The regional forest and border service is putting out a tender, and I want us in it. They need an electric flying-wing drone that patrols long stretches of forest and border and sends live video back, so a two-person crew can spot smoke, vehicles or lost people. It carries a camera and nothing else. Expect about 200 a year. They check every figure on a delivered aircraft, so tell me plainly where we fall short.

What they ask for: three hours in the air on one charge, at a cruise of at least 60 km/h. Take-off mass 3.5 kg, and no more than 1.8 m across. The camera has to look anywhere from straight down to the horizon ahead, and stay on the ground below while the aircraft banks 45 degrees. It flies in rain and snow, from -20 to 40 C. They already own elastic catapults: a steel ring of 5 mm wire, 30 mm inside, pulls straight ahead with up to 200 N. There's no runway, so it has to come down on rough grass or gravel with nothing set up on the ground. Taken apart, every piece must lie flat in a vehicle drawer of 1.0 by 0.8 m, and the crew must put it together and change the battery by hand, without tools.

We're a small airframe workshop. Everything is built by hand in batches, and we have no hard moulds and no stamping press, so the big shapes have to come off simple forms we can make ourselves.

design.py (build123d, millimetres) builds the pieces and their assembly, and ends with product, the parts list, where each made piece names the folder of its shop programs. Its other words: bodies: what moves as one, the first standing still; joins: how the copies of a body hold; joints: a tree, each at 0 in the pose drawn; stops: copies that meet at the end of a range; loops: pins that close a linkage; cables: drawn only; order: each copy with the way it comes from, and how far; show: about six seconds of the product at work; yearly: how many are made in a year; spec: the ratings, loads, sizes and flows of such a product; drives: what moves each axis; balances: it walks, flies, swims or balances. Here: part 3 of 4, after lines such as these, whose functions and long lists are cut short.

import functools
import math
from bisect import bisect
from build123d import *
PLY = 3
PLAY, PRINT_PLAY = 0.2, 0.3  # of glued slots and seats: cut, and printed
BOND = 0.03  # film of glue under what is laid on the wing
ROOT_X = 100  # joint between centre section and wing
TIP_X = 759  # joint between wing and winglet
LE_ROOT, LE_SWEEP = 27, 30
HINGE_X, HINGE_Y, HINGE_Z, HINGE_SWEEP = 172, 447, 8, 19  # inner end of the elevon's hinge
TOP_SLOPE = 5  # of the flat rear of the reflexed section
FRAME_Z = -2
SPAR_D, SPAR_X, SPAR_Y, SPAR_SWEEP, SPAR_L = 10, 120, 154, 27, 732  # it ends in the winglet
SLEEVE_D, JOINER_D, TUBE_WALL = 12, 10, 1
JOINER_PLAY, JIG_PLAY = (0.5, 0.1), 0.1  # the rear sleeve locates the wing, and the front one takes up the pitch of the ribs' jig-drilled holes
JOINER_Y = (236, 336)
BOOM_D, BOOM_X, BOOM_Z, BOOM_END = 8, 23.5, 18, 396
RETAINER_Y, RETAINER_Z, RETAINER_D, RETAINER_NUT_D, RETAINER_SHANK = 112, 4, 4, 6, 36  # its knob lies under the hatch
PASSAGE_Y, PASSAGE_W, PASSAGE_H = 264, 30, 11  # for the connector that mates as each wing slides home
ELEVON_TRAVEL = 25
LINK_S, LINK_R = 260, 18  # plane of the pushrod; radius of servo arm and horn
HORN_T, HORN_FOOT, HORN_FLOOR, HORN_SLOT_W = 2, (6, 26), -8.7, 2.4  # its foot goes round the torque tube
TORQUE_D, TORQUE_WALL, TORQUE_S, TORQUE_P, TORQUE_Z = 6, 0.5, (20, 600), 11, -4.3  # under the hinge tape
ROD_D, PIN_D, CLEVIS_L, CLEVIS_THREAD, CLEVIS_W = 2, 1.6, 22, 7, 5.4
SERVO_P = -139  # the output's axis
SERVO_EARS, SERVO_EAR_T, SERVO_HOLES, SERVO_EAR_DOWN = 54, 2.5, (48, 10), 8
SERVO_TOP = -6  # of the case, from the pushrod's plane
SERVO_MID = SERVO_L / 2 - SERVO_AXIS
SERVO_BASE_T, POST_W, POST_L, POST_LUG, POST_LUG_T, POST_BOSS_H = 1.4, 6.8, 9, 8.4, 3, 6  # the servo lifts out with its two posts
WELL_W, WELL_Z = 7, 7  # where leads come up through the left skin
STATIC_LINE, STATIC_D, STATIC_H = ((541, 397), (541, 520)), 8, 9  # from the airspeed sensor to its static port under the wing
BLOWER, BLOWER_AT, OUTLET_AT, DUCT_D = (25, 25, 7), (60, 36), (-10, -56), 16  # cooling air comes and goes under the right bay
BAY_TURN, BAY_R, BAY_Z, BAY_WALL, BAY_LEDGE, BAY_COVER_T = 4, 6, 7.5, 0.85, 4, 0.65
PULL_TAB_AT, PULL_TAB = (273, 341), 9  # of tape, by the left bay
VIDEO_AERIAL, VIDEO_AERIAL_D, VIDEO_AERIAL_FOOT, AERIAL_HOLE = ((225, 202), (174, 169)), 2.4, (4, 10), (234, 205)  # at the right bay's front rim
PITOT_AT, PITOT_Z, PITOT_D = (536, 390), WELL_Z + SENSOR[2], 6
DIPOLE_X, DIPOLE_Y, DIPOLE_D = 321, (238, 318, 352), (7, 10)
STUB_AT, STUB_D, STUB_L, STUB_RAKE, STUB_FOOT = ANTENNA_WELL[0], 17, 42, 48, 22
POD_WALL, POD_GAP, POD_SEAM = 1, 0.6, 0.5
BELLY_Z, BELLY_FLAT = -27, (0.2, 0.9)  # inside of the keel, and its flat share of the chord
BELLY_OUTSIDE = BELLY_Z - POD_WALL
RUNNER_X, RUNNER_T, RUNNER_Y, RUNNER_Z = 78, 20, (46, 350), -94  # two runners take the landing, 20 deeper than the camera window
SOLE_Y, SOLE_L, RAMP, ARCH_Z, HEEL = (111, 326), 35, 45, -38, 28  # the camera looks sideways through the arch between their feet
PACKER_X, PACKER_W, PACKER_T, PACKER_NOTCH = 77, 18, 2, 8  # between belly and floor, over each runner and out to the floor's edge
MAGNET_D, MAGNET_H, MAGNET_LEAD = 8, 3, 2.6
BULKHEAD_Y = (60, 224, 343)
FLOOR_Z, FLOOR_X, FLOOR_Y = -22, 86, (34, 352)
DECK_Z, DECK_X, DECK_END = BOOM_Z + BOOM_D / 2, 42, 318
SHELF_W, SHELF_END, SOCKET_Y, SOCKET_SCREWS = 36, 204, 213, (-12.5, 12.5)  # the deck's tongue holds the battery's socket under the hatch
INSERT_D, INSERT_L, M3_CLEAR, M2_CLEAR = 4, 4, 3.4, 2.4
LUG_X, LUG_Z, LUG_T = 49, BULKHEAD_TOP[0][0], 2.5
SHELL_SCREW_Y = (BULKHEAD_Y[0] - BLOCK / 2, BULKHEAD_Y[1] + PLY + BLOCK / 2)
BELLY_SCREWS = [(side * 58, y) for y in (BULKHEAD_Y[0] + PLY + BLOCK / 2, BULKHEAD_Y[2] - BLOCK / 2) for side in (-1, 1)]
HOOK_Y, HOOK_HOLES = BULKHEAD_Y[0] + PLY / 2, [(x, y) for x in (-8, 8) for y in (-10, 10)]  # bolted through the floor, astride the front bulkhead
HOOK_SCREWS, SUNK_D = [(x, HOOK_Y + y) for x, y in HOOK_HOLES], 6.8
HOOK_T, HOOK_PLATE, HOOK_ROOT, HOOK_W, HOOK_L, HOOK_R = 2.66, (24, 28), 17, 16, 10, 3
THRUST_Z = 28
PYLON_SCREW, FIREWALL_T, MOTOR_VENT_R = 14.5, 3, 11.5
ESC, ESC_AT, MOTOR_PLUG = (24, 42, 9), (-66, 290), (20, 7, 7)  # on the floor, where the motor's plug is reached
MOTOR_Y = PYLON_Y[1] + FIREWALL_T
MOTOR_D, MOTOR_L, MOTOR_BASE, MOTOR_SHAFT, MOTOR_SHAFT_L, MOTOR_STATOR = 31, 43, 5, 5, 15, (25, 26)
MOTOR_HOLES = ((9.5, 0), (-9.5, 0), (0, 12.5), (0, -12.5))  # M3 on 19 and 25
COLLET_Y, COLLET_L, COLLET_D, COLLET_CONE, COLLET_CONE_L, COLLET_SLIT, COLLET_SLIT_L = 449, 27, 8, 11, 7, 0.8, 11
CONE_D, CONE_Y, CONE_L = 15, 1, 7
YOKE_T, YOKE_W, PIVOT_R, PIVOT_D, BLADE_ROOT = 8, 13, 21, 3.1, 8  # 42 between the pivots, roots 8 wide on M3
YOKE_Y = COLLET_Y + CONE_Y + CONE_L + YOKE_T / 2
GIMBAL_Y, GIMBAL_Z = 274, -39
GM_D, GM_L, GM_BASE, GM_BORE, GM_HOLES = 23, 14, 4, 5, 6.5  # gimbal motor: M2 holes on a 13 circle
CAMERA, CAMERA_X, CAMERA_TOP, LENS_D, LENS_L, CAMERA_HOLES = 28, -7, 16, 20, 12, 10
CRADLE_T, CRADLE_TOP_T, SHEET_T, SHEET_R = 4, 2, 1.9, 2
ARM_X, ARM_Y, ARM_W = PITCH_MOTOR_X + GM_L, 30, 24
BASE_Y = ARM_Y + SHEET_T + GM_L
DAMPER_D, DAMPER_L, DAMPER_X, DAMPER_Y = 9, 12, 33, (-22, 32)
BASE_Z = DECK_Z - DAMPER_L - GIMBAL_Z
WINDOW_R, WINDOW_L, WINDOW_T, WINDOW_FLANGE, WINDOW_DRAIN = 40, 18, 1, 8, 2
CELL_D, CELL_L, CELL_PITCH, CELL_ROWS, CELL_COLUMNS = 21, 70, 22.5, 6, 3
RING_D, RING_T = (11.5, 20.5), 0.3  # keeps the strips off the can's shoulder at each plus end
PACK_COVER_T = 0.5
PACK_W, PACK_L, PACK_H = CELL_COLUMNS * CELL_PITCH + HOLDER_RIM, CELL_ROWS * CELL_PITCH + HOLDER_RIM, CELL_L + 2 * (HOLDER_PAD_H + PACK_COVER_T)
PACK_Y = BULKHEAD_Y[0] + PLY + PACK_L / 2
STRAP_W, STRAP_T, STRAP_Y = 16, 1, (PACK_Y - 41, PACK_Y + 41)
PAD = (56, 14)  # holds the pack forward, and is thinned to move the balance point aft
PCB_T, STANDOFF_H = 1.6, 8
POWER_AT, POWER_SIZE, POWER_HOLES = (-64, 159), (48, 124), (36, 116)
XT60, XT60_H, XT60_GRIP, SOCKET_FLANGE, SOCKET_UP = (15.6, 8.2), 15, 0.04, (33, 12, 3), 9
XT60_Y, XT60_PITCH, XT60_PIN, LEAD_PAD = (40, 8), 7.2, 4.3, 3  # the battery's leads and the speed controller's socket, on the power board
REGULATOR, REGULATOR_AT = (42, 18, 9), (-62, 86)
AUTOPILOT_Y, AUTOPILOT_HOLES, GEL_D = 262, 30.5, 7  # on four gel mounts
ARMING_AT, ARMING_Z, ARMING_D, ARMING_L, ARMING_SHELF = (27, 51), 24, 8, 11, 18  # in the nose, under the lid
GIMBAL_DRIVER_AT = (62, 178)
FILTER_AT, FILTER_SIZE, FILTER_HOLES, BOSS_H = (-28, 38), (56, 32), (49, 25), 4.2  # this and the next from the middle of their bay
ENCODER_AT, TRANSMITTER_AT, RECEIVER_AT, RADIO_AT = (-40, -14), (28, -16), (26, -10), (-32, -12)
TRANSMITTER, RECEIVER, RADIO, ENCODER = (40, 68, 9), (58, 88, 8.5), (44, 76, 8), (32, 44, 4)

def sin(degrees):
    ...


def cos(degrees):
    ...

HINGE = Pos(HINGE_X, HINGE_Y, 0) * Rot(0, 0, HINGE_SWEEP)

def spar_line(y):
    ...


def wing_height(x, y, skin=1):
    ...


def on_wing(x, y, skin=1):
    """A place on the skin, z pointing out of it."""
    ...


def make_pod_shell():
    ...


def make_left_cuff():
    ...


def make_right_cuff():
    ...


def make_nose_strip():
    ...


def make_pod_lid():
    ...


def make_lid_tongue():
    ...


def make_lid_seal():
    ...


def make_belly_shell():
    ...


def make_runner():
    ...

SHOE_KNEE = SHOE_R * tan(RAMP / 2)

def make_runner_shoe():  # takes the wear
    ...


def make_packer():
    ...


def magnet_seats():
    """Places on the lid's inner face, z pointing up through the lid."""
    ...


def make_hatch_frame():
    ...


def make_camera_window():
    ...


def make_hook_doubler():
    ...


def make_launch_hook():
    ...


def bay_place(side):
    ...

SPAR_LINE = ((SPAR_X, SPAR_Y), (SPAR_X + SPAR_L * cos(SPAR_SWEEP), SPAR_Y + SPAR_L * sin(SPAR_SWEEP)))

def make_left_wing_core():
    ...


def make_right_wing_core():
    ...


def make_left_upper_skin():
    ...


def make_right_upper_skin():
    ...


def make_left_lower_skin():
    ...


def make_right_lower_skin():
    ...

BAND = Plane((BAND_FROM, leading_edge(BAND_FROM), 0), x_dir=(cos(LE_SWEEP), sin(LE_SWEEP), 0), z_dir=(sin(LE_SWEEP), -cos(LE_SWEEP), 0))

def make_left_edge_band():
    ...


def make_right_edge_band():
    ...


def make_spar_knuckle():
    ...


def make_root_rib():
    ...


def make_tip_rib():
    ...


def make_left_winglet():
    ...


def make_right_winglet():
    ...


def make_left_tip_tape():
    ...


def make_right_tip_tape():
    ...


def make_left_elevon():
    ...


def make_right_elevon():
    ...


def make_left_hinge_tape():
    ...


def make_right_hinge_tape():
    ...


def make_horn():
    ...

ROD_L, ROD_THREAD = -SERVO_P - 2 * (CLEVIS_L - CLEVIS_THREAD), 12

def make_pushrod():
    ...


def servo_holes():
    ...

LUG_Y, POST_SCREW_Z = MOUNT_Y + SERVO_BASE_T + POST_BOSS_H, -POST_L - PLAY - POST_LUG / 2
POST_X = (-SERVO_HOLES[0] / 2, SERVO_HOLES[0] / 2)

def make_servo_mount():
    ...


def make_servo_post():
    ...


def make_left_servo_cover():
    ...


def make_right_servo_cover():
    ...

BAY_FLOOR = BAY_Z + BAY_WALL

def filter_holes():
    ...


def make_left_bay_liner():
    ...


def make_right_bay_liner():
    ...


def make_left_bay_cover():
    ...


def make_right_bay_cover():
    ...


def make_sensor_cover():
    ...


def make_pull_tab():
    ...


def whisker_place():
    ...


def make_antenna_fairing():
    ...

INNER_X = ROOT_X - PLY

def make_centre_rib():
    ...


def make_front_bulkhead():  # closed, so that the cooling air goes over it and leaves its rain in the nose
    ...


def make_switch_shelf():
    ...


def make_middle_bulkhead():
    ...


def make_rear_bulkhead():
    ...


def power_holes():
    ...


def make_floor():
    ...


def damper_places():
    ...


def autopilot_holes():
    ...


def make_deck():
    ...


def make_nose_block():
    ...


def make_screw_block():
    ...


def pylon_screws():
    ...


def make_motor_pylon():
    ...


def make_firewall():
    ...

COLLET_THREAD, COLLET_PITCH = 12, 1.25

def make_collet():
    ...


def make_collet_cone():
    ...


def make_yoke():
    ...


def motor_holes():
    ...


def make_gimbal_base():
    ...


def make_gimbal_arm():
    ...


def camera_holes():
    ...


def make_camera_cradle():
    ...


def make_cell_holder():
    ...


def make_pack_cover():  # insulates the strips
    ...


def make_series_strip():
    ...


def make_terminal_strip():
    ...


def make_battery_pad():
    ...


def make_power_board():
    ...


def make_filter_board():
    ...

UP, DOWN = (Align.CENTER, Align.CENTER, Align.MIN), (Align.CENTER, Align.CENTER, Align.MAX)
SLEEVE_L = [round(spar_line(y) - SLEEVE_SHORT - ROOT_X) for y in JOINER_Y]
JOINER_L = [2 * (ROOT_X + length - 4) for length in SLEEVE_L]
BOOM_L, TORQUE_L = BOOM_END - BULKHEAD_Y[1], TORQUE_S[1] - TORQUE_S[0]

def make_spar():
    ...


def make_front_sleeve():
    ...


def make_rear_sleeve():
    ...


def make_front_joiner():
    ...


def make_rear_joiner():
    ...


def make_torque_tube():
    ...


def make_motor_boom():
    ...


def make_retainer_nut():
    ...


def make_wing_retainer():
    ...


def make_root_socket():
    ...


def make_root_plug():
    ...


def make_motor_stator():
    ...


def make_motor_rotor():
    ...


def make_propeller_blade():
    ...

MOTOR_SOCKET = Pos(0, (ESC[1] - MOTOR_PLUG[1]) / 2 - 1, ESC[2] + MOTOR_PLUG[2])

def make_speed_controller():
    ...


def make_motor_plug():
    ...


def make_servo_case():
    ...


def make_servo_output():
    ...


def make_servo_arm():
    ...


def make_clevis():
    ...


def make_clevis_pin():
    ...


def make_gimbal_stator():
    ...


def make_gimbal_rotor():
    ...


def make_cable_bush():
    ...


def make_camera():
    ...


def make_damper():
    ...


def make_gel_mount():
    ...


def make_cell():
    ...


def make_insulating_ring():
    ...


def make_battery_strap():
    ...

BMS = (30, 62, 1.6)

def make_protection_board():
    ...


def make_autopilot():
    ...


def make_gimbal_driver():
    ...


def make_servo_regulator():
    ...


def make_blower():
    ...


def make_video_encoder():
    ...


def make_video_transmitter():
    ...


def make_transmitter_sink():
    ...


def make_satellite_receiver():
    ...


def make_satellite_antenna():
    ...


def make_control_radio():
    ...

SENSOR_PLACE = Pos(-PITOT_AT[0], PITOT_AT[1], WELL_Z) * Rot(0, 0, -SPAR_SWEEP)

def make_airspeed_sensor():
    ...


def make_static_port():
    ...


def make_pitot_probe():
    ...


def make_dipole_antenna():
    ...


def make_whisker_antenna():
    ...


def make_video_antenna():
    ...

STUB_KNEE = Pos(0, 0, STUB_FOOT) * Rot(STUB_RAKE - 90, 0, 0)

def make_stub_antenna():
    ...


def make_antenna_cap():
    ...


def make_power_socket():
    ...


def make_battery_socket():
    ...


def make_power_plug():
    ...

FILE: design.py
def make_arming_switch():
    with BuildPart() as switch:
        Cylinder(ARMING_D / 2, ARMING_L, align=DOWN)
        Cylinder(ARMING_D / 2 + 1.5, 1.2, align=UP)
        Cylinder(ARMING_D / 2 - 1, 2.5, align=UP)
    return switch.part


def screw(d, length, head_d, head_h, key, dome=0):
    with BuildPart() as piece:
        Cylinder(head_d / 2, head_h, align=UP)
        fillet(piece.edges().sort_by(Axis.Z)[-1], dome or 0.2)
        Cylinder(d / 2, length, align=DOWN)
        with BuildSketch(Plane.XY.offset(head_h)):
            RegularPolygon(key / 2, 6, major_radius=False)
        extrude(amount=-0.55 * head_h, mode=Mode.SUBTRACT)
    return piece.part


def nut(d, flats, height):
    with BuildPart() as piece:
        with BuildSketch():
            RegularPolygon(flats / 2, 6, major_radius=False)
            Circle(d / 2, mode=Mode.SUBTRACT)
        extrude(amount=height)
    return piece.part


def make_button_screw():
    return screw(3, 6, 5.7, 1.65, 2, 1.3)


def make_long_button_screw():
    return screw(3, 8, 5.7, 1.65, 2, 1.3)


def make_hook_screw():
    with BuildPart() as piece:
        Cone(1.5, 3.36, 1.86, align=DOWN)
        Cylinder(1.5, 10, align=DOWN)
        with BuildSketch():
            RegularPolygon(1, 6, major_radius=False)
        extrude(amount=-1.3, mode=Mode.SUBTRACT)
    return piece.part


def make_gimbal_screw():
    return screw(2, 5, 3.8, 2, 1.5)


def make_blade_screw():
    return screw(3, 18, 5.5, 3, 2.5)


def make_servo_screw():
    return screw(2.9, 9.5, 5.5, 2.4, 2, 1.2)


def make_board_screw():
    return screw(2.2, 6.5, 4.2, 1.8, 1.5, 0.8)


def make_blade_nut():
    return nut(3, 5.5, 4)


def make_propeller_nut():
    with BuildPart() as lock_nut:
        add(nut(COLLET_D, 13, 6.8))
        Cylinder(6.1, 9.2, align=UP)  # the crown that holds the nylon ring
        Hole(COLLET_D / 2)
    return lock_nut.part


def make_rod_nut():
    return nut(2, 4, 1.6)


def make_standoff():
    return nut(3, 5.5, STANDOFF_H)


def make_insert():
    with BuildPart() as insert:
        Cylinder(INSERT_D / 2, INSERT_L, align=DOWN)
        Hole(1.5)
    return insert.part


def make_magnet():
    with BuildPart() as magnet:
        Cylinder(MAGNET_D / 2, MAGNET_H, align=UP)
    return magnet.part


# Places

WINDOW_Z = BELLY_Z + WINDOW_T + 2 * BOND
AIR = Pos(0, 0, -RUNNER_Z)
SIDES = (-1, 1)  # left, right
FLIP = Rot(180, 0, 0)


def sided(side, place, turn=(0, 0, 0)):
    """A place on the right wing, or its mirror image on the left; turn stands in for mirroring a symmetric piece."""
    if side > 0:
        return AIR * place
    p = Plane(place)
    return AIR * Plane((-p.origin.X, p.origin.Y, p.origin.Z), x_dir=(p.x_dir.X, -p.x_dir.Y, -p.x_dir.Z), z_dir=(-p.z_dir.X, p.z_dir.Y, p.z_dir.Z)).location * Rot(*turn)


def aimed(point, direction):
    return Plane(point, z_dir=direction).location


def rib_place(side, x):
    return AIR * Plane.YZ.offset(x if side > 0 else -x - PLY).location


def bulkhead_place(k):
    return AIR * Plane.XZ.offset(-BULKHEAD_Y[k] - PLY).location


def link(s, p, z=0):
    """In the pushrod's plane, moved s along the hinge: x aft, y up, z outward."""
    return HINGE * Pos(LINK_S + s, p, HINGE_Z + z) * Plane.YZ.location


def in_bay(side, at, z=0):
    return sided(side, bay_place(side) * Pos(*at, BAY_FLOOR + z))


FLAP = HINGE * Pos(0, 0, HINGE_Z)
SERVO_SEAT = link(SERVO_TOP - SERVO_EAR_DOWN, SERVO_P + SERVO_MID)
ROD_START = link(0, SERVO_P + CLEVIS_L - CLEVIS_THREAD, LINK_R) * Rot(0, 90, 0)
MOTOR = AIR * Pos(0, MOTOR_Y, THRUST_Z) * Rot(-90, 0, 0)
COLLET = MOTOR * Pos(0, 0, COLLET_Y - MOTOR_Y)
YOKE = MOTOR * Pos(0, 0, YOKE_Y - MOTOR_Y)
PIVOTS = [YOKE * Rot(0, 0, turn) * Pos(PIVOT_R, 0, 0) for turn in (180, 0)]
GIMBAL = AIR * Pos(0, GIMBAL_Y, GIMBAL_Z)
ROLL_MOTOR = GIMBAL * Pos(0, BASE_Y, 0) * Rot(90, 0, 0)
PITCH_MOTOR = GIMBAL * Pos(ARM_X, 0, 0) * Rot(0, -90, 0)
BUSHES = [ROLL_MOTOR * Pos(0, 0, -SHEET_T) * FLIP, ROLL_MOTOR * Pos(0, 0, GM_L + SHEET_T), PITCH_MOTOR * Pos(0, 0, -SHEET_T) * FLIP]
PACK = AIR * Pos(0, PACK_Y, FLOOR_Z + PACK_H / 2)
ROW_Y = [(row - (CELL_ROWS - 1) / 2) * CELL_PITCH for row in range(CELL_ROWS)]
POWER = AIR * Pos(*POWER_AT, FLOOR_Z + STANDOFF_H)
AUTOPILOT = AIR * Pos(0, AUTOPILOT_Y, DECK_Z + PLY + DAMPER_L)
FILTER = in_bay(1, FILTER_AT, BOSS_H)
SHELL_BLOCKS = [AIR * Pos(side * LUG_X, y, LUG_Z) * Rot(0, 0, turn) for y, turn in zip(SHELL_SCREW_Y, (0, 180)) for side in SIDES]
BELLY_BLOCKS = [AIR * Pos(*at, BELLY_Z) * Rot(0, 0, turn) * FLIP for at, turn in zip(BELLY_SCREWS, (0, 0, 180, 180))]
BLOCKS = SHELL_BLOCKS + BELLY_BLOCKS
PYLON_INSERTS = [MOTOR * Pos(*at, -FIREWALL_T) for at in pylon_screws()]
STANDOFFS = [POWER * Pos(*at, -STANDOFF_H) for at in power_holes()]
GEL_MOUNTS = [AUTOPILOT * Pos(*at, -DAMPER_L) for at in autopilot_holes()]
DAMPERS = [GIMBAL * Pos(*at, BASE_Z) for at in damper_places()]
STUB = AIR * Pos(-STUB_AT[0], STUB_AT[1], WELL_Z)
DIPOLE_RESTS = [Vector(DIPOLE_X, y, wing_height(DIPOLE_X, y) + d / 2) for y, d in zip((DIPOLE_Y[0] + 28, DIPOLE_Y[1]), DIPOLE_D)]
DIPOLE = aimed(DIPOLE_RESTS[0], DIPOLE_RESTS[1] - DIPOLE_RESTS[0]) * Pos(0, 0, -28)
CELLS = [PACK * Pos((column - 1) * CELL_PITCH, y) * Rot(180 * (1 - row % 2), 0, 0) for row, y in enumerate(ROW_Y) for column in range(CELL_COLUMNS)]
SERIES_STRIPS = [PACK * Pos(0, ROW_Y[row] + CELL_PITCH / 2) * Rot(180 * (1 - row % 2), 0, 0) * Pos(0, 0, CELL_L / 2) for row in (0, 2, 4, 1, 3)]
MAGNET_SEATS = [AIR * seat for seat in magnet_seats()]
XT60S = [AIR * Pos(0, SOCKET_Y, DECK_Z + SOCKET_UP), POWER * Pos(0, XT60_Y[1], PCB_T + XT60_H)]  # the mouths of the battery's socket and the speed controller's
CONTROLLER = AIR * Pos(*ESC_AT, FLOOR_Z)
ROOT_JOINT = Plane((ROOT_X, PASSAGE_Y, BAY_Z + PASSAGE_H / 2), x_dir=(0, 1, 0), z_dir=(1, 0, 0)).location
STATIC_PORT = AIR * Pos(-STATIC_LINE[1][0], STATIC_LINE[1][1], wing_height(*STATIC_LINE[1], -1))
AERIAL_FOOT = Plane(on_wing(*VIDEO_AERIAL[0])).offset(PLAY + BOND + VIDEO_AERIAL_D / 2)
AERIAL = Plane(AERIAL_FOOT.origin, x_dir=AERIAL_FOOT.z_dir, z_dir=(Vector(VIDEO_AERIAL[1]) - Vector(VIDEO_AERIAL[0])).project_to_plane(Plane((0, 0, 0), z_dir=AERIAL_FOOT.z_dir))).location

if __name__ == "__main__":
    button_screw, gimbal_screw, magnet = make_button_screw(), make_gimbal_screw(), make_magnet()
    assembly = Compound(children=[
        AIR * make_pod_shell(),  # Pod shell-1
        AIR * make_pod_lid(),  # Pod lid-1
        AIR * make_lid_tongue(),  # Lid tongue-1
        AIR * make_lid_seal(),  # Lid seal-1
        AIR * make_hatch_frame(),  # Hatch frame-1
        *[seat * Pos(0, 0, -MAGNET_H) * magnet for seat in MAGNET_SEATS],  # Lid magnet
        *[seat * Pos(0, 0, -2 * MAGNET_H) * magnet for seat in MAGNET_SEATS],  # Frame magnet
        AIR * make_belly_shell(),  # Belly shell-1
        AIR * Pos(0, GIMBAL_Y, WINDOW_Z) * Rot(0, 180, 0) * make_camera_window(),  # Camera window-1
        AIR * make_nose_strip(),  # Nose strip-1
        *[AIR * Plane.YZ.offset(side * RUNNER_X - RUNNER_T / 2).location * make_runner() for side in SIDES],  # Runner
        *[AIR * Pos(side * RUNNER_X, y + SHOE_KNEE, RUNNER_Z) * Rot(0, 0, 180) * make_runner_shoe() for y in SOLE_Y for side in SIDES],  # Runner shoe
        *[AIR * Pos(side * PACKER_X, sum(RUNNER_Y) / 2, BELLY_Z + PACKER_T / 2) * Rot(0, turn, 0) * Pos(0, 0, -PACKER_T / 2) * make_packer() for side, turn in zip(SIDES, (0, 180))],  # Packer
        AIR * Pos(0, HOOK_Y, BELLY_OUTSIDE) * Rot(0, 180, 0) * make_launch_hook(),  # Launch hook-1
        AIR * Pos(0, HOOK_Y, BELLY_Z) * make_hook_doubler(),  # Hook doubler-1
        AIR * Pos(0, 0, FLOOR_Z - PLY) * make_floor(),  # Floor-1
        bulkhead_place(0) * make_front_bulkhead(),  # Front bulkhead-1
        bulkhead_place(1) * make_middle_bulkhead(),  # Middle bulkhead-1
        bulkhead_place(2) * make_rear_bulkhead(),  # Rear bulkhead-1
        *[rib_place(side, INNER_X) * make_centre_rib() for side in SIDES],  # Centre rib
        AIR * Pos(0, 0, DECK_Z) * make_deck(),  # Deck-1
        AIR * make_nose_block(),  # Nose block-1
        AIR * Pos(*ARMING_AT, ARMING_Z) * make_switch_shelf(),  # Switch shelf-1
        *[place * make_screw_block() for place in BLOCKS],  # Screw block
        *[place * make_insert() for place in BLOCKS + PYLON_INSERTS],  # Insert
        *[place * Pos(0, 0, LUG_T) * button_screw for place in SHELL_BLOCKS],  # Shell screw
        *[place * Pos(0, 0, POD_WALL) * button_screw for place in BELLY_BLOCKS],  # Belly screw
        *[AIR * Pos(*at, FLOOR_Z) * make_hook_screw() for at in HOOK_SCREWS],  # Hook screw
        AIR * aimed((-JOINER_L[0] / 2, JOINER_Y[0], FRAME_Z), (1, 0, 0)) * make_front_joiner(),  # Front joiner-1
        AIR * aimed((-JOINER_L[1] / 2, JOINER_Y[1], FRAME_Z), (1, 0, 0)) * make_rear_joiner(),  # Rear joiner-1
        *[sided(side, ROOT_JOINT * FLIP) * make_root_socket() for side in SIDES],  # Root socket
        *[AIR * aimed((side * BOOM_X, BULKHEAD_Y[1], BOOM_Z), (0, 1, 0)) * make_motor_boom() for side in SIDES],  # Motor boom

        AIR * make_left_wing_core(),  # Left wing core-1
        AIR * make_right_wing_core(),  # Right wing core-1
        AIR * make_left_upper_skin(),  # Left upper skin-1
        AIR * make_right_upper_skin(),  # Right upper skin-1
        AIR * make_left_lower_skin(),  # Left lower skin-1
        AIR * make_right_lower_skin(),  # Right lower skin-1
        sided(-1, BAND.location) * make_left_edge_band(),  # Left edge band-1
        sided(1, BAND.location) * make_right_edge_band(),  # Right edge band-1
        *[sided(side, aimed((*SPAR_LINE[0], FRAME_Z), (cos(SPAR_SWEEP), sin(SPAR_SWEEP), 0))) * make_spar() for side in SIDES],  # Spar
        *[sided(side, aimed((ROOT_X, JOINER_Y[0], FRAME_Z), (1, 0, 0))) * make_front_sleeve() for side in SIDES],  # Front sleeve
        *[sided(side, aimed((ROOT_X, JOINER_Y[1], FRAME_Z), (1, 0, 0))) * make_rear_sleeve() for side in SIDES],  # Rear sleeve

        *[sided(side, Pos(spar_line(y), y, FRAME_Z), (0, 180, 0)) * make_spar_knuckle() for y in JOINER_Y for side in SIDES],  # Spar knuckle
        *[rib_place(side, ROOT_X) * make_root_rib() for side in SIDES],  # Root rib
        *[sided(side, ROOT_JOINT) * make_root_plug() for side in SIDES],  # Root plug
        *[sided(side, aimed((ROOT_X + PLY, RETAINER_Y, RETAINER_Z), (1, 0, 0))) * make_retainer_nut() for side in SIDES],  # Retainer nut
        *[sided(side, aimed((INNER_X, RETAINER_Y, RETAINER_Z), (-1, 0, 0))) * make_wing_retainer() for side in SIDES],  # Wing retainer
        *[rib_place(side, TIP_X - PLY) * make_tip_rib() for side in SIDES],  # Tip rib
        AIR * make_left_winglet(),  # Left winglet-1
        AIR * make_right_winglet(),  # Right winglet-1
        AIR * make_left_tip_tape(),  # Left tip tape-1
        AIR * make_right_tip_tape(),  # Right tip tape-1
        AIR * make_left_cuff(),  # Left cuff-1
        AIR * make_right_cuff(),  # Right cuff-1

        sided(-1, FLAP) * make_left_elevon(),  # Left elevon-1
        sided(1, FLAP) * make_right_elevon(),  # Right elevon-1
        *[sided(side, FLAP * aimed((TORQUE_S[0], TORQUE_P, TORQUE_Z), (1, 0, 0))) * make_torque_tube() for side in SIDES],  # Torque tube
        sided(-1, FLAP * Rot(-TOP_SLOPE, 0, 0)) * make_left_hinge_tape(),  # Left hinge tape-1
        sided(1, FLAP * Rot(-TOP_SLOPE, 0, 0)) * make_right_hinge_tape(),  # Right hinge tape-1
        *[sided(side, link(0, 0), (0, 180, 0)) * Pos(0, 0, -HORN_T / 2) * make_horn() for side in SIDES],  # Horn
        *[sided(side, SERVO_SEAT) * make_servo_mount() for side in SIDES],  # Servo mount
        *[sided(side, SERVO_SEAT * Pos(x, 0, 0)) * make_servo_post() for x in POST_X for side in SIDES],  # Servo post
        *[sided(side, SERVO_SEAT * Pos(x, LUG_Y + POST_LUG_T, POST_SCREW_Z) * Rot(-90, 0, 0)) * make_servo_screw() for x in POST_X for side in SIDES],  # Post screw
        *[sided(side, link(SERVO_TOP, SERVO_P), (0, 0, 180)) * make_servo_case() for side in SIDES],  # Servo case
        *[sided(side, link(SERVO_TOP, SERVO_P)) * make_servo_output() for side in SIDES],  # Servo output
        *[sided(side, SERVO_SEAT * Pos(*at, SERVO_EAR_T)) * make_servo_screw() for at in servo_holes() for side in SIDES],  # Servo screw
        *[sided(side, link(0, SERVO_P)) * make_servo_arm() for side in SIDES],  # Servo arm
        *[sided(side, link(HORN_T / 2, SERVO_P)) * button_screw for side in SIDES],  # Servo arm screw
        *[sided(side, place, (0, 180, 0)) * make_clevis() for place in (link(0, SERVO_P, LINK_R), link(0, 0, LINK_R) * Rot(0, 0, 180)) for side in SIDES],  # Clevis
        *[sided(side, link(0, p, LINK_R)) * make_clevis_pin() for p in (SERVO_P, 0) for side in SIDES],  # Clevis pin
        *[sided(side, ROD_START) * make_pushrod() for side in SIDES],  # Pushrod
        *[sided(side, ROD_START * place) * make_rod_nut() for place in (Pos(0, 0, CLEVIS_THREAD), Pos(0, 0, ROD_L - CLEVIS_THREAD) * FLIP) for side in SIDES],  # Rod nut
        AIR * make_left_servo_cover(),  # Left servo cover-1
        AIR * make_right_servo_cover(),  # Right servo cover-1

        AIR * make_left_bay_liner(),  # Left bay liner-1
        AIR * make_right_bay_liner(),  # Right bay liner-1
        sided(-1, bay_place(-1)) * make_left_bay_cover(),  # Left bay cover-1
        sided(1, bay_place(1)) * make_right_bay_cover(),  # Right bay cover-1
        sided(-1, on_wing(*PULL_TAB_AT)) * make_pull_tab(),  # Pull tab-1
        in_bay(-1, RECEIVER_AT) * make_satellite_receiver(),  # Satellite receiver-1
        in_bay(-1, RECEIVER_AT, RECEIVER[2]) * make_satellite_antenna(),  # Satellite antenna-1
        in_bay(-1, RADIO_AT) * make_control_radio(),  # Control radio-1
        in_bay(1, ENCODER_AT) * make_video_encoder(),  # Video encoder-1
        in_bay(1, TRANSMITTER_AT) * make_video_transmitter(),  # Video transmitter-1
        in_bay(1, TRANSMITTER_AT, TRANSMITTER[2]) * Pos(6, 3) * make_transmitter_sink(),  # Transmitter heat sink-1
        in_bay(1, BLOWER_AT) * make_blower(),  # Blower-1
        AIR * AERIAL * make_video_antenna(),  # Video antenna-1
        FILTER * make_filter_board(),  # Filter board-1
        *[FILTER * Pos(*at, PCB_T) * make_board_screw() for at in filter_holes()],  # Filter board screw
        AIR * make_sensor_cover(),  # Sensor cover-1
        AIR * SENSOR_PLACE * make_airspeed_sensor(),  # Airspeed sensor-1
        STATIC_PORT * make_static_port(),  # Static port-1
        sided(-1, Pos(*PITOT_AT, PITOT_Z)) * make_pitot_probe(),  # Pitot probe-1
        sided(-1, DIPOLE) * make_dipole_antenna(),  # Dipole antenna-1
        STUB * make_stub_antenna(),  # Stub antenna-1
        STUB * STUB_KNEE * Pos(0, 0, STUB_L) * make_antenna_cap(),  # Antenna cap-1
        AIR * make_antenna_fairing(),  # Antenna fairing-1
        sided(-1, whisker_place()) * make_whisker_antenna(),  # Whisker antenna-1

        AIR * make_motor_pylon(),  # Motor pylon-1
        CONTROLLER * make_speed_controller(),  # Speed controller-1
        CONTROLLER * MOTOR_SOCKET * make_motor_plug(),  # Motor plug-1
        MOTOR * Pos(0, 0, -FIREWALL_T) * make_firewall(),  # Firewall-1
        *[place * Pos(0, 0, FIREWALL_T) * make_long_button_screw() for place in PYLON_INSERTS],  # Firewall screw
        MOTOR * make_motor_stator(),  # Motor stator-1
        MOTOR * make_motor_rotor(),  # Motor rotor-1
        *[MOTOR * Pos(*at, -FIREWALL_T) * FLIP * make_long_button_screw() for at in MOTOR_HOLES],  # Motor screw
        COLLET * make_collet(),  # Collet-1
        COLLET * Pos(0, 0, CONE_Y) * make_collet_cone(),  # Collet cone-1
        YOKE * make_yoke(),  # Yoke-1
        YOKE * Pos(0, 0, YOKE_T / 2) * make_propeller_nut(),  # Propeller nut-1
        *[pivot * make_propeller_blade() for pivot in PIVOTS],  # Propeller blade
        *[pivot * Rot(90, 0, 0) * Pos(0, 0, YOKE_W / 2) * make_blade_screw() for pivot in PIVOTS],  # Blade screw
        *[pivot * Rot(-90, 0, 0) * Pos(0, 0, YOKE_W / 2) * make_blade_nut() for pivot in PIVOTS],  # Blade nut

        *[place * make_damper() for place in DAMPERS],  # Damper
        *[place * Pos(0, 0, DAMPER_L + PLY) * button_screw for place in DAMPERS],  # Upper damper screw
        *[place * FLIP * Pos(0, 0, SHEET_T) * button_screw for place in DAMPERS],  # Lower damper screw
        GIMBAL * make_gimbal_base(),  # Gimbal base-1
        GIMBAL * make_gimbal_arm(),  # Gimbal arm-1
        *[place * make_gimbal_stator() for place in (ROLL_MOTOR, PITCH_MOTOR)],  # Gimbal motor stator
        *[place * make_gimbal_rotor() for place in (ROLL_MOTOR, PITCH_MOTOR)],  # Gimbal motor rotor
        *[place * Pos(*at, -SHEET_T) * FLIP * gimbal_screw for place in (ROLL_MOTOR, PITCH_MOTOR) for at in motor_holes()],  # Stator screw
        *[place * Pos(*at, GM_L + SHEET_T) * gimbal_screw for place in (ROLL_MOTOR, PITCH_MOTOR) for at in motor_holes()],  # Rotor screw
        *[place * make_cable_bush() for place in BUSHES],  # Cable bush
        GIMBAL * make_camera_cradle(),  # Camera cradle-1
        GIMBAL * make_camera(),  # Camera-1
        *[GIMBAL * Pos(*at, CAMERA_TOP + CRADLE_TOP_T) * gimbal_screw for at in camera_holes()],  # Camera screw

        *[place * make_cell() for place in CELLS],  # Cell
        *[place * Pos(0, 0, CELL_L / 2 - RING_T) * make_insulating_ring() for place in CELLS],  # Insulating ring
        *[PACK * Rot(turn, 0, 0) * Pos(0, 0, PACK_COVER_T - PACK_H / 2) * make_cell_holder() for turn in (0, 180)],  # Cell holder
        *[PACK * Rot(turn, 0, 0) * Pos(0, 0, -PACK_H / 2) * make_pack_cover() for turn in (0, 180)],  # Pack cover
        *[place * make_series_strip() for place in SERIES_STRIPS],  # Series strip
        *[PACK * Pos(0, y, CELL_L / 2) * make_terminal_strip() for y in (ROW_Y[0], ROW_Y[-1])],  # Terminal strip
        PACK * Pos(-PACK_W / 2, 0, (CELL_L - BMS[0]) / 2) * Rot(0, -90, 0) * make_protection_board(),  # Protection board-1
        *[AIR * Pos(0, y, FLOOR_Z) * make_battery_strap() for y in STRAP_Y],  # Battery strap
        AIR * Pos(0, BULKHEAD_Y[1], FLOOR_Z + PAD[1] / 2) * Rot(90, 0, 0) * make_battery_pad(),  # Battery pad-1
        *[place * make_standoff() for place in STANDOFFS],  # Standoff
        *[place * make_gel_mount() for place in GEL_MOUNTS],  # Gel mount
        *[place * FLIP * Pos(0, 0, PLY) * button_screw for place in STANDOFFS + GEL_MOUNTS],  # Standoff screw
        *[place * Pos(0, 0, height + PCB_T) * button_screw for places, height in ((STANDOFFS, STANDOFF_H), (GEL_MOUNTS, DAMPER_L)) for place in places],  # Board screw
        POWER * make_power_board(),  # Power board-1
        XT60S[0] * Pos(0, 0, -SOCKET_UP) * make_battery_socket(),  # Battery socket-1
        *[AIR * Pos(x, SOCKET_Y, DECK_Z + PLY) * button_screw for x in SOCKET_SCREWS],  # Socket screw
        XT60S[1] * Pos(0, 0, -XT60_H) * make_power_socket(),  # Power socket-1
        *[place * make_power_plug() for place in XT60S],  # Power plug
        AIR * Pos(*REGULATOR_AT, FLOOR_Z) * make_servo_regulator(),  # Servo regulator-1
        AUTOPILOT * make_autopilot(),  # Autopilot-1
        AIR * Pos(*ARMING_AT, ARMING_Z + PLY) * make_arming_switch(),  # Arming switch-1
        AIR * Pos(*GIMBAL_DRIVER_AT, FLOOR_Z) * make_gimbal_driver(),  # Gimbal driver-1
    ])


def made(material, finish, *names, **more):
    return {name: {"folder": name.lower().replace(" ", "_"), "material": material, "finish": finish, **more} for name in names}


def bought(name, finish, grams, material, *threads, **more):
    return {"bought": name, "finish": finish, "grams": grams, "material": material, **({"threads": list(threads)} if threads else {}), **more}


def thread(d, pitch, start, end, male=False):
    return {"male": male, "d": d, "pitch": pitch, "from": list(start), "to": list(end)}


def carbon(outer, inner, length, more=""):
    return bought(f"carbon fibre tube {outer} x {inner}, {length:.0f} long{more}", "#1c1c1e plastic", round(math.pi / 4 * (outer ** 2 - inner ** 2) * length * 0.00155, 1), "carbon fibre")


def pair(name):
    return f"Left {name}", f"Right {name}"


def copies(name, first, last=None, step=1):
    return [f"{name}-{k}" for k in range(first, (last or first) + 1, step)]


def point(place):
    return [round(v, 3) for v in place.position]


def axis(place, local=(0, 0, 1)):
    return [round(v, 5) for v in (place * Pos(*local)).position - place.position]


def put(names, way=None, travel=None, **more):
    names = [names] if isinstance(names, str) else names
    return {"put": names, **({"from": list(way), "travel": travel} if way else {}), **more}


def joined(how, name, *others):
    return [[name, other, how] for other in others]


GREY, BLACK, STEEL = "#6a6562 plastic", "#232326 plastic", "stainless steel"
MOTOR_NAME = "brushless outrunner motor 2526, 500 KV, 21.6 V, 650 W, shaft 5"
SERVO_NAME = "digital low-profile servo 44.5 g, metal gears, potentiometer, 6 V, 0.88 N m, rated to -20 C"
GIMBAL_MOTOR_NAME = "brushless gimbal motor 1806 with magnetic encoder, hollow shaft, 12 V, 0.05 N m"
RECEIVER_NAME = "satellite receiver with compass and patch antenna, 5 V 0.5 W"
TRANSMITTER_NAME = "digital video transmitter with heat sink and fan output, 12 V 6 W, 1 W until armed"
STUB_NAME = "stub antenna for telemetry, with cap"

PIECES = {
    **made("foam", "#66625f plastic", *pair("wing core"), "Nose block", "Battery pad", "Packer"),
    **made("foam", "#29282a plastic", "Runner", *pair("elevon")),  # firm and black, 150 kg/m3, crushing at about 1 MPa
    **made("PC", BLACK, "Runner shoe"),
    **made("fabric", GREY, *pair("upper skin"), *pair("lower skin")),  # 80 g/m2 glass cloth, wetted out by the epoxy that bonds it
    **made("fabric", "#827e7b plastic", *pair("edge band"), *pair("tip tape")),  # the same cloth
    **made("fabric", "#c6c0bc plastic", *pair("hinge tape"), "Pull tab", flexible=True),
    **made("ASA", "#2b2b2f plastic", "Pod shell", "Pod lid", "Belly shell"),
    **made("PC", "clear", "Camera window", *pair("bay cover")),
    **made("plywood", "plywood", "Floor", "Front bulkhead", "Middle bulkhead", "Rear bulkhead", "Centre rib", "Root rib", "Deck", "Switch shelf", "Hook doubler"),
    **made("plywood", "#6a6562 paint", "Tip rib"),
    **made("PA12", "#484544 plastic", *pair("winglet")),
    **made("PA12", "#b0b1b3 plastic", *pair("servo cover")),
    **made("PA12", "#2b2b2f plastic", *pair("cuff")),
    **made("PA12", BLACK, "Hatch frame", "Lid tongue", "Nose strip", "Screw block", "Spar knuckle", "Servo mount", "Servo post", *pair("bay liner"), "Sensor cover", "Antenna fairing", "Motor pylon", "Camera cradle", "Cell holder"),
    **made("phenolic laminate", "#3a3836 plastic", "Horn", "Firewall"),
    **made("stainless steel 304", STEEL, "Launch hook", threads=[thread(3, 0.5, (*at, 0), (*at, HOOK_T)) for at in HOOK_HOLES]),
    **made("stainless steel 304", STEEL, "Pushrod", threads=[thread(2, 0.4, (0, 0, 0), (0, 0, ROD_THREAD), True), thread(2, 0.4, (0, 0, ROD_L), (0, 0, ROD_L - ROD_THREAD), True)]),
    **made("aluminium 7075-T6", "aluminium", "Collet", threads=[thread(COLLET_D, COLLET_PITCH, (0, 0, COLLET_L), (0, 0, COLLET_L - COLLET_THREAD), True)]),
    **made("aluminium 7075-T6", "aluminium", "Collet cone", "Yoke"),
    **made("aluminium 5052-H32", "black anodised", "Gimbal base", "Gimbal arm"),
    **made("nickel silver", "nickel", "Series strip"),
    **made("copper", "copper", "Terminal strip"),
    **made("PC V0", BLACK, "Pack cover"),
    **made("FR4", "green", "Power board", "Filter board"),
    "Spar": carbon(SPAR_D, SPAR_D - 2 * TUBE_WALL, SPAR_L),
    "Front sleeve": carbon(SLEEVE_D, JOINER_D + JOINER_PLAY[0], SLEEVE_L[0], ", mouth chamfered"),
    "Rear sleeve": carbon(SLEEVE_D, JOINER_D + JOINER_PLAY[1], SLEEVE_L[1], ", mouth chamfered"),
    "Front joiner": carbon(JOINER_D, JOINER_D - 2 * TUBE_WALL, JOINER_L[0], ", ends chamfered"),
    "Rear joiner": carbon(JOINER_D, JOINER_D - 2 * TUBE_WALL, JOINER_L[1], ", ends chamfered"),
    "Torque tube": carbon(TORQUE_D, TORQUE_D - 2 * TORQUE_WALL, TORQUE_L, ", roll-wrapped"),
    "Motor boom": carbon(BOOM_D, BOOM_D - 2 * TUBE_WALL, BOOM_L),
    "Retainer nut": bought("flanged nut M4 for 3 mm plywood", STEEL, 1.3, "stainless steel 304", thread(4, 0.7, (0, 0, 0.1 - PLY), (0, 0, 1.5))),
    "Wing retainer": bought("nylon shoulder thumb screw M4 x 8, shoulder 8 x 36", "white plastic", 3.1, "PA6", thread(4, 0.7, (0, 0, 0), (0, 0, -8), True)),
    "Root socket": bought("keyed blind-mate panel socket, 16 floating contacts, 3 A each", "black plastic", 4, "PBT-GF30"),
    "Root plug": bought("keyed blind-mate panel plug, 16 contacts, 3 A each", "black plastic", 4, "PBT-GF30"),
    "Lid seal": bought("self-adhesive soft foam sealing tape 3 x 1.5", "black rubber", 0.5, "foam", flexible=True),
    "Motor stator": bought(MOTOR_NAME, "#85858a anodised", 78, "aluminium and copper", *[thread(3, 0.5, (*at, 0), (*at, MOTOR_BASE)) for at in MOTOR_HOLES]),
    "Motor rotor": bought(MOTOR_NAME, "#38383b anodised", 50, "aluminium and steel"),
    "Speed controller": bought("brushless speed controller 6S 40 A with brake and three-pole motor socket", "#303a55 plastic", 34, "circuit board and aluminium"),
    "Motor plug": bought("keyed three-pole motor plug, 40 A", "#e6b800 plastic", 4, "PA6"),
    "Servo regulator": bought("switching servo regulator, 6S to 6 V, 8 A, sleeved", "#303a55 plastic", 13, "circuit board"),
    "Propeller blade": bought("folding pusher propeller blade 12 x 8, root 8, bore 3", "#3b3a3a plastic", 7, "PA6-GF30"),
    "Servo case": bought(SERVO_NAME, "black plastic", 43, "PA6-GF30"),
    "Servo output": bought(SERVO_NAME, "brass", 1.5, "steel", thread(3, 0.5, (0, 0, -SERVO_TOP - 0.5), (0, 0, -SERVO_TOP - 6))),
    "Servo arm": bought("servo arm, 25 teeth, 18 mm", "white plastic", 0.6, "PA6-GF30"),
    "Clevis": bought("clevis M2", STEEL, 1.3, "stainless steel 304", thread(2, 0.4, (CLEVIS_L, 0, 0), (CLEVIS_L - CLEVIS_THREAD - 2, 0, 0))),
    "Clevis pin": bought("clevis pin 1.6 x 4.4", STEEL, 0.1, "stainless steel 304"),
    "Gimbal motor stator": bought(GIMBAL_MOTOR_NAME, "#55565a anodised", 11, "aluminium and copper", *[thread(2, 0.4, (*at, 0), (*at, GM_BASE)) for at in motor_holes()]),
    "Gimbal motor rotor": bought(GIMBAL_MOTOR_NAME, "black anodised", 9, "aluminium and steel", *[thread(2, 0.4, (*at, GM_L), (*at, GM_L - 3.8)) for at in motor_holes()]),
    "Camera": bought("video camera module with lens and inertial sensor, 12 V 3 W", "#1d1d20 anodised", 48, "aluminium and glass", *[thread(2, 0.4, (*at, CAMERA_TOP), (*at, CAMERA_TOP - 4)) for at in camera_holes()]),
    "Cable bush": bought("flanged cable bush 4.8 x 4", "black plastic", 0.1, "PA6"),
    "Damper": bought("silicone buffer mount 9 x 12, two tapped holes M3", "#3f6fb5 rubber", 1.8, "silicone", thread(3, 0.5, (0, 0, 0), (0, 0, 4.8)), thread(3, 0.5, (0, 0, DAMPER_L), (0, 0, DAMPER_L - 4.8))),
    "Gel mount": bought("soft silicone gel mount 7 x 12, two tapped holes M3", "#e58a2a rubber", 0.9, "silicone", thread(3, 0.5, (0, 0, 0), (0, 0, 4.8)), thread(3, 0.5, (0, 0, DAMPER_L), (0, 0, DAMPER_L - 4.8))),
    "Cell": bought("lithium-ion cell 21700, 3.6 V 5.5 Ah", "#4f9d69 plastic", 70, "steel"),
    "Insulating ring": bought("self-adhesive fish-paper ring for 21700 cells", "#2f6b45 plastic", 0.08, "card"),
    "Protection board": bought("flight battery board 6S with 60 A fuse, balancer and thermistor, cutting off the charge only, and refusing to charge a pack with a cell below its maker's limit", "#1f4f8f plastic", 14, "circuit board"),
    "Battery strap": bought("hook-and-loop battery strap 16 x 400", "#b02a22 fabric", 5, "fabric", flexible=True),
    "Battery socket": bought("XT60 panel socket, 60 A, two tapped holes M3", "#e6b800 plastic", 5, "PA6", *[thread(3, 0.5, (x, 0, 0), (x, 0, -SOCKET_FLANGE[2])) for x in SOCKET_SCREWS]),
    "Power socket": bought("XT60 board socket, 60 A", "#e6b800 plastic", 3.5, "PA6"),
    "Power plug": bought("XT60 cable plug, 60 A", "#e6b800 plastic", 3.5, "PA6"),
    "Autopilot": bought("flight controller board with gyros, accelerometers, barometer and 5 V regulator, 6 V 2 W, holes 30.5", "#20242c plastic", 14, "circuit board"),
    "Arming switch": bought("arming push switch with lamp, for an 8 mm hole", "red plastic", 2, "PA6"),
    "Gimbal driver": bought("two-axis brushless gimbal controller, 12 V 1.5 A, on foam tape", "#1f4f8f plastic", 10, "circuit board"),
    "Video encoder": bought("video encoder with heat sink, 12 V 2 W", "#a9abad anodised", 18, "aluminium"),
    "Video transmitter": bought(TRANSMITTER_NAME, "#e9b42c plastic", 32, "circuit board"),
    "Transmitter heat sink": bought(TRANSMITTER_NAME, "#d2a596 anodised", 9, "aluminium"),
    "Blower": bought("radial blower 25 x 25 x 7, 12 V 0.06 A, 2 m3/h", "black plastic", 5, "PBT-GF30"),
    "Video antenna": bought("flexible sleeve antenna with adhesive foot, for the video link", "#e3c56a plastic", 1, "PA6"),
    "Satellite receiver": bought(RECEIVER_NAME, "#18181a plastic", 22, "ABS"),
    "Satellite antenna": bought(RECEIVER_NAME, "#bdb5b8 plastic", 20, "ceramic"),
    "Control radio": bought("control and telemetry radio, three antenna ports, 5 V 2 W", "#48464b plastic", 28, "ABS"),
    "Airspeed sensor": bought("differential pressure sensor for airspeed, 5 V", "#20242c plastic", 4, "circuit board"),
    "Pitot probe": bought("pitot probe on an elbow, 6 mm", "white plastic", 2, "PA6"),
    "Static port": bought("flush static port 8 x 9, for 3 mm tube", "white plastic", 0.4, "PA6"),
    "Dipole antenna": bought("sleeve dipole antenna for the control link", "#e8e6e2 plastic", 8, "ABS"),
    "Whisker antenna": bought("quarter-wave whisker antenna in its sleeve", "#b9b4b0 plastic", 1, "PA6"),
    "Stub antenna": bought(STUB_NAME, "#1c1c1e plastic", 9, "ABS"),
    "Antenna cap": bought(STUB_NAME, "#e8e6e2 plastic", 1, "ABS"),
    "Standoff": bought("aluminium hexagon standoff M3 x 8, female-female", "black anodised", 0.4, "aluminium", thread(3, 0.5, (0, 0, 0), (0, 0, STANDOFF_H))),
    # Screws in metal threads are set with thread lock
    **{name: {"bought": "ISO7380 M3x6"} for name in ("Shell screw", "Belly screw", "Servo arm screw", "Upper damper screw", "Lower damper screw", "Standoff screw", "Board screw", "Socket screw")},
    **{name: {"bought": "ISO7380 M3x8"} for name in ("Firewall screw", "Motor screw")},
    "Hook screw": {"bought": "ISO10642 M3x10"},
    **{name: {"bought": "ISO4762 M2x5"} for name in ("Stator screw", "Rotor screw", "Camera screw")},
    **{name: {"bought": "MAGNET 8x3"} for name in ("Lid magnet", "Frame magnet")},
    "Insert": {"bought": "INSERT M3x4"},
    **{name: {"bought": "TAPPING 2.9x9.5"} for name in ("Servo screw", "Post screw")},
    "Filter board screw": {"bought": "TAPPING 2.2x6.5"},
    "Rod nut": {"bought": "ISO4032 M2"},
    "Blade screw": {"bought": "ISO4762 M3x18"},
    "Blade nut": {"bought": "ISO10511 M3"},
    "Propeller nut": {"bought": "ISO7040 M8"},
}

BODIES = {
    "airframe": [],
    "propeller": ["Motor rotor-1", "Collet-1", "Collet cone-1", "Yoke-1", "Propeller nut-1", *copies("Blade screw", 1, 2), *copies("Blade nut", 1, 2)],
    "gimbal arm": ["Gimbal motor rotor-1", "Gimbal arm-1", "Gimbal motor stator-2", *copies("Rotor screw", 1, 4), *copies("Stator screw", 5, 8), *copies("Cable bush", 2, 3)],
    "camera": ["Gimbal motor rotor-2", "Camera cradle-1", "Camera-1", *copies("Rotor screw", 5, 8), *copies("Camera screw", 1, 4)],
}
JOINTS = [
    {"name": "propeller", "type": "hinge", "on": "airframe", "moves": "propeller", "at": point(MOTOR), "axis": [0, -1, 0]},
    {"name": "camera roll", "type": "hinge", "on": "airframe", "moves": "gimbal arm", "at": point(GIMBAL), "axis": [0, 1, 0], "range": [-50, 50]},
    {"name": "camera pitch", "type": "hinge", "on": "gimbal arm", "moves": "camera", "at": point(GIMBAL), "axis": [-1, 0, 0], "range": [-10, 90]},  # past square to the belly, for nose-up flight
]
DRIVES = [
    {"joint": "propeller", "by": ["Motor stator-1", "Motor rotor-1"], "rated": 0.3, "peak": 0.55, "speed": 9000 * 6, "brake": False},
    {"joint": "camera roll", "by": ["Gimbal motor stator-1", "Gimbal motor rotor-1"], "rated": 0.02, "peak": 0.05, "speed": 180, "brake": False},
    {"joint": "camera pitch", "by": ["Gimbal motor stator-2", "Gimbal motor rotor-2"], "rated": 0.02, "peak": 0.05, "speed": 180, "brake": False},
]
LOOPS, STOPS = [], []
BULKHEADS = ["Front bulkhead-1", "Middle bulkhead-1", "Rear bulkhead-1"]
JOINS = [
    *[join for k in ("Floor-1", "Centre rib-1", "Centre rib-2") for join in joined("glue", k, *BULKHEADS)],
    *[join for k in copies("Centre rib", 1, 2) for join in joined("glue", k, "Floor-1", "Front joiner-1", "Rear joiner-1")],
    *[[f"Root socket-{k}", f"Centre rib-{k}", "glue"] for k in (1, 2)],
    *[join for k in copies("Motor boom", 1, 2) for join in joined("glue", k, *BULKHEADS[1:], "Motor pylon-1")],
    *joined("glue", "Front bulkhead-1", *copies("Screw block", 1, 2), *copies("Screw block", 5, 6), "Switch shelf-1"),
    *joined("glue", "Middle bulkhead-1", *copies("Screw block", 3, 4), "Deck-1", "Battery pad-1"),
    *joined("glue", "Rear bulkhead-1", *copies("Screw block", 7, 8), "Motor pylon-1"),
    *joined("glue", "Deck-1", *copies("Motor boom", 1, 2)),
    *joined("glue", "Floor-1", "Nose block-1", "Hook doubler-1", *copies("Packer", 1, 2)),
    ["Arming switch-1", "Switch shelf-1", "glue"],
    *[[f"Insert-{k}", f"Screw block-{k}", "press"] for k in range(1, len(BLOCKS) + 1)],  # these and the next are knurled, and melted in
    *joined("press", "Motor pylon-1", *copies("Insert", len(BLOCKS) + 1, len(BLOCKS) + 4)),
    *joined("glue", "Floor-1", "Speed controller-1", "Servo regulator-1", "Gimbal driver-1"),  # on foam tape, like the units in the bays
    *joined("glue", "Hatch frame-1", "Pod shell-1", "Lid seal-1", *copies("Frame magnet", 1, len(MAGNET_SEATS))),
    *joined("glue", "Pod lid-1", "Lid tongue-1", *copies("Lid magnet", 1, len(MAGNET_SEATS))),  # the magnets are bonded while they lie in the frame's pockets
    *[[f"Lid magnet-{k}", f"Frame magnet-{k}", "magnet"] for k in range(1, len(MAGNET_SEATS) + 1)],
    *joined("glue", "Belly shell-1", "Camera window-1", "Nose strip-1", *copies("Runner", 1, 2)),
    *[join for k in (1, 2) for join in joined("glue", f"Runner-{k}", *copies("Runner shoe", k, 4, 2))],
    ["Collet-1", "Motor rotor-1", "clamp"],  # the nut draws the slit collet into its cone, and no screw crosses the slits
    ["Cable bush-1", "Gimbal base-1", "glue"],
    *joined("glue", "Gimbal arm-1", *copies("Cable bush", 2, 3)),
    ["Power board-1", "Power socket-1", "solder"],
    ["Power plug-1", "Battery socket-1", "press"], ["Power plug-2", "Power socket-1", "press"], ["Motor plug-1", "Speed controller-1", "press"],  # held by sprung contacts, and pulled by hand
    *joined("glue", "Protection board-1", "Cell holder-2"),
    *[[f"Pack cover-{k}", f"Cell holder-{k}", "glue"] for k in (1, 2)],
    *[[f"Cell-{k}", f"Cell holder-{h}", "glue"] for k in range(1, len(CELLS) + 1) for h in (1, 2)],
    *[[f"Insulating ring-{k}", f"Cell-{k}", "glue"] for k in range(1, len(CELLS) + 1)],
    *[[f"Series strip-{n}", cell, "weld"] for n, row in enumerate((0, 2, 4, 1, 3), 1) for cell in copies("Cell", CELL_COLUMNS * row + 1, CELL_COLUMNS * (row + 2))],
    *[[f"Terminal strip-{n}", cell, "weld"] for n, row in ((1, 0), (2, CELL_ROWS - 1)) for cell in copies("Cell", CELL_COLUMNS * row + 1, CELL_COLUMNS * (row + 1))],
    *joined("glue", "Left wing core-1", "Airspeed sensor-1", "Stub antenna-1"),
    *joined("glue", "Left upper skin-1", "Sensor cover-1", "Dipole antenna-1", "Antenna fairing-1", "Pull tab-1"),  # the dipole is taped down
    ["Whisker antenna-1", "Antenna fairing-1", "glue"],
    ["Static port-1", "Left lower skin-1", "glue"],
    *joined("glue", "Pitot probe-1", "Sensor cover-1", "Airspeed sensor-1"),
    *joined("glue", "Left bay liner-1", "Satellite receiver-1", "Control radio-1"),
    *joined("glue", "Right bay liner-1", "Video encoder-1", "Video transmitter-1", "Blower-1", "Video antenna-1"),
]
ABOVE, BELOW, AFT, AHEAD = (0, 0, 1), (0, 0, -1), (0, 1, 0), (0, -1, 0)
WINGS, RIGGING = [], []

for n, side, hand in ((1, -1, "Left"), (2, 1, "Right")):
    word = hand.lower()
    hinge = sided(side, link(0, 0))
    outward, aft = axis(hinge), axis(hinge, (side, 0, 0))
    inward, up_positive = [-v for v in outward], [side * v for v in outward]
    along_spar = (side * cos(SPAR_SWEEP), sin(SPAR_SWEEP), 0)
    BODIES |= {f"{word} blade": [f"Propeller blade-{n}"],
               f"{word} servo arm": [f"Servo output-{n}", f"Servo arm-{n}", f"Servo arm screw-{n}"],
               f"{word} pushrod": [f"Pushrod-{n}", *copies("Rod nut", n, 4, 2), *copies("Clevis", n, 4, 2), *copies("Clevis pin", n, 4, 2)],
               f"{word} elevon": [f"{hand} elevon-1", f"Horn-{n}", f"Torque tube-{n}"]}
    JOINTS += [
        {"name": f"{word} blade fold", "type": "hinge", "on": "propeller", "moves": f"{word} blade", "at": point(PIVOTS[n - 1]), "axis": [0, 0, side], "range": [0, 90], "holds_by": "load"},  # spin opens it, the airstream folds it
        {"name": f"{word} servo", "type": "hinge", "on": "airframe", "moves": f"{word} servo arm", "at": point(sided(side, link(0, SERVO_P))), "axis": up_positive, "range": [-ELEVON_TRAVEL, ELEVON_TRAVEL]},
        {"name": f"{word} pushrod", "type": "hinge", "on": f"{word} servo arm", "moves": f"{word} pushrod", "at": point(sided(side, link(0, SERVO_P, LINK_R))), "axis": up_positive},
        {"name": f"{word} elevon", "type": "hinge", "on": "airframe", "moves": f"{word} elevon", "at": point(hinge), "axis": up_positive, "range": [-ELEVON_TRAVEL, ELEVON_TRAVEL], "flexes": f"{hand} hinge tape-1"},
    ]
    LOOPS.append({"between": [f"{word} pushrod", f"{word} elevon"], "at": point(sided(side, link(0, 0, LINK_R))), "axis": up_positive})
    STOPS += [{"joint": f"{word} blade fold", "at": at, "between": [f"Propeller blade-{n}", "Yoke-1"]} for at in (0, 90)]
    DRIVES.append({"joint": f"{word} servo", "by": [f"Servo case-{n}", f"Servo output-{n}"], "rated": 0.3, "peak": 0.88, "speed": 430, "brake": False})
    JOINS += [
        *joined("glue", f"{hand} wing core-1", f"Spar-{n}", f"Front sleeve-{n}", f"Rear sleeve-{n}", f"Root rib-{n}", f"Tip rib-{n}", f"Servo mount-{n}",
                *[f"{hand} {name}-1" for name in ("upper skin", "lower skin", "bay liner")]),
        *joined("glue", f"{hand} upper skin-1", *[f"{hand} {name}-1" for name in ("edge band", "tip tape", "hinge tape", "bay liner", "cuff")]),
        [f"{hand} servo cover-1", f"{hand} upper skin-1", "glue"], [f"{hand} bay cover-1", f"{hand} bay liner-1", "glue"],  # on sealing tape, and peeled off for service
        *joined("glue", f"{hand} lower skin-1", f"{hand} edge band-1", f"{hand} cuff-1"),
        *joined("glue", f"Spar knuckle-{n}", f"Spar-{n}", f"Front sleeve-{n}"),
        *joined("glue", f"Spar knuckle-{n + 2}", f"Spar-{n}", f"Rear sleeve-{n}"),
        *joined("glue", f"Root rib-{n}", f"Front sleeve-{n}", f"Rear sleeve-{n}", f"Retainer nut-{n}", f"Root plug-{n}"),
        *joined("glue", f"{hand} elevon-1", f"Horn-{n}", f"Torque tube-{n}", f"{hand} hinge tape-1"),
        [f"Horn-{n}", f"Torque tube-{n}", "glue"],
        *joined("glue", f"Tip rib-{n}", f"Spar-{n}", f"{hand} winglet-1"),
        *joined("glue", f"{hand} winglet-1", f"Spar-{n}", f"{hand} tip tape-1"),
        [f"Servo arm-{n}", f"Servo output-{n}", "press"],  # a spline of 25 teeth
        *[[f"Clevis pin-{k}", f"Clevis-{k}", "press"] for k in (n, n + 2)],  # riveted in one leaf, and the other springs over it
    ]
    fittings = {-1: [put(["Satellite receiver-1", "Satellite antenna-1"], ABOVE, 30), put("Control radio-1", ABOVE, 30), put(["Airspeed sensor-1", "Dipole antenna-1"], ABOVE, 30),
                     put(["Sensor cover-1", "Antenna fairing-1"], ABOVE, 30), put("Whisker antenna-1", axis(sided(-1, whisker_place())), 25),
                     put("Pitot probe-1", ABOVE, 30), put(["Stub antenna-1", "Antenna cap-1"], ABOVE, 30), put("Pull tab-1", ABOVE, 10), put("Static port-1", BELOW, 15)],
                1: [put("Blower-1", path=[[-22, 0, 0], [0, 0, 30]]), put(["Video transmitter-1", "Transmitter heat sink-1"], ABOVE, 30), put(["Video encoder-1", "Filter board-1", "Video antenna-1"], ABOVE, 30),
                    put(copies("Filter board screw", 1, 4), ABOVE, 30)]}
    WINGS += [
        {"group": f"{word} frame", "steps": [put(f"Spar-{n}"), put(f"Spar knuckle-{n}", [-v for v in along_spar], 190), put(f"Spar knuckle-{n + 2}", along_spar, 380),
                                             put([f"Front sleeve-{n}", f"Rear sleeve-{n}"], (-side, 0, 0), 400)]},
        {"group": f"{word} root", "steps": [put(f"Root rib-{n}"), put([f"Retainer nut-{n}", f"Root plug-{n}"], (side, 0, 0), 12)]},
        {"group": f"{word} tube", "steps": [put(f"Torque tube-{n}"), put(f"Horn-{n}", inward, LINK_S)]},
        {"group": f"{word} flap", "steps": [put(f"{hand} elevon-1"), put(f"@{word} tube", ABOVE, 20)]},
        {"group": f"{word} rod", "steps": [put(f"Pushrod-{n}"), put(f"Rod nut-{n}", [-v for v in aft], 15), put(f"Rod nut-{n + 2}", aft, 15)]},
        {"group": f"{word} servo", "steps": [put(copies("Servo post", n, 4, 2)), put([f"Servo case-{n}", f"Servo output-{n}"], outward, 30), put(copies("Servo screw", n, 8, 2), outward, 25),
                                             put(f"Servo arm-{n}", outward, 10), put(f"Servo arm screw-{n}", outward, 10), put(f"Clevis-{n}", ABOVE, 15), put(f"Clevis pin-{n}", outward, 10),
                                             put(f"@{word} rod", aft, 30), put(f"Clevis-{n + 2}", aft, 15)]},
        {"group": f"{word} wing", "steps": [put(f"{hand} wing core-1"), put(f"@{word} frame", BELOW, 30), put(f"{hand} lower skin-1", BELOW, 20), put(f"{hand} upper skin-1", ABOVE, 30),
                                            put(f"@{word} root", (-side, 0, 0), 15),
                                            put(f"{hand} edge band-1", axis(sided(side, BAND.location)), 60), put(f"Tip rib-{n}", along_spar, 30), put(f"{hand} winglet-1", along_spar, 30),
                                            put([f"{hand} bay liner-1", f"{hand} hinge tape-1", f"{hand} tip tape-1", f"Servo mount-{n}"], ABOVE, 30),
                                            put(f"{hand} cuff-1", path=[[side * 60 * cos(LE_SWEEP), 60 * sin(LE_SWEEP), 0], [0, -180, 0]]),
                                            put(f"@{word} flap", axis(sided(side, FLAP * Rot(-TOP_SLOPE, 0, 0)), (0, 1, 0)), 40),
                                            put(f"@{word} servo", ABOVE, 45), put(copies("Post screw", n, 4, 2), ABOVE, 35), put(f"Clevis pin-{n + 2}", outward, 10),
                                            *fittings[side], put([f"{hand} servo cover-1", f"{hand} bay cover-1"], ABOVE, 30)]},
    ]
    RIGGING += [put(f"@{word} wing", (side, 0, 0), SLEEVE_L[1] + 10), put(f"Wing retainer-{n}", path=[[-side * (RETAINER_SHANK + 14), 0, 0], [0, 0, 80]])]

ORDER = [
    {"group": "front bulkhead", "steps": [put("Front bulkhead-1"), put([*copies("Screw block", 1, 2), "Switch shelf-1"], AHEAD, 10), put(copies("Screw block", 5, 6), AFT, 10)]},
    {"group": "middle bulkhead", "steps": [put("Middle bulkhead-1"), put(copies("Screw block", 3, 4), AFT, 10)]},
    {"group": "rear bulkhead", "steps": [put("Rear bulkhead-1"), put(copies("Screw block", 7, 8), AHEAD, 10)]},
    put("Floor-1"), *[put(f"@{name} bulkhead", ABOVE, 70) for name in ("front", "middle", "rear")], put("Centre rib-1", (-1, 0, 0), 10), put("Centre rib-2", (1, 0, 0), 10),
    put(copies("Insert", 1, 4), ABOVE, 10), put([*copies("Insert", 5, len(BLOCKS)), *copies("Packer", 1, 2), "Hook doubler-1"], BELOW, 10),
    put(["Nose block-1", "Battery pad-1", "Gimbal driver-1", "Speed controller-1", "Servo regulator-1", "Arming switch-1"], ABOVE, 70),
    put("Root socket-1", (-1, 0, 0), 15), put("Root socket-2", (1, 0, 0), 15),
    put(["Front joiner-1", "Rear joiner-1"], (1, 0, 0), JOINER_L[1] / 2 + ROOT_X + 10), put(copies("Motor boom", 1, 2), AFT, BOOM_L + 10),
    {"group": "deck", "steps": [put("Deck-1"), put(copies("Gel mount", 1, 4), ABOVE, 20), put(copies("Standoff screw", 5, 8), BELOW, 10)]},
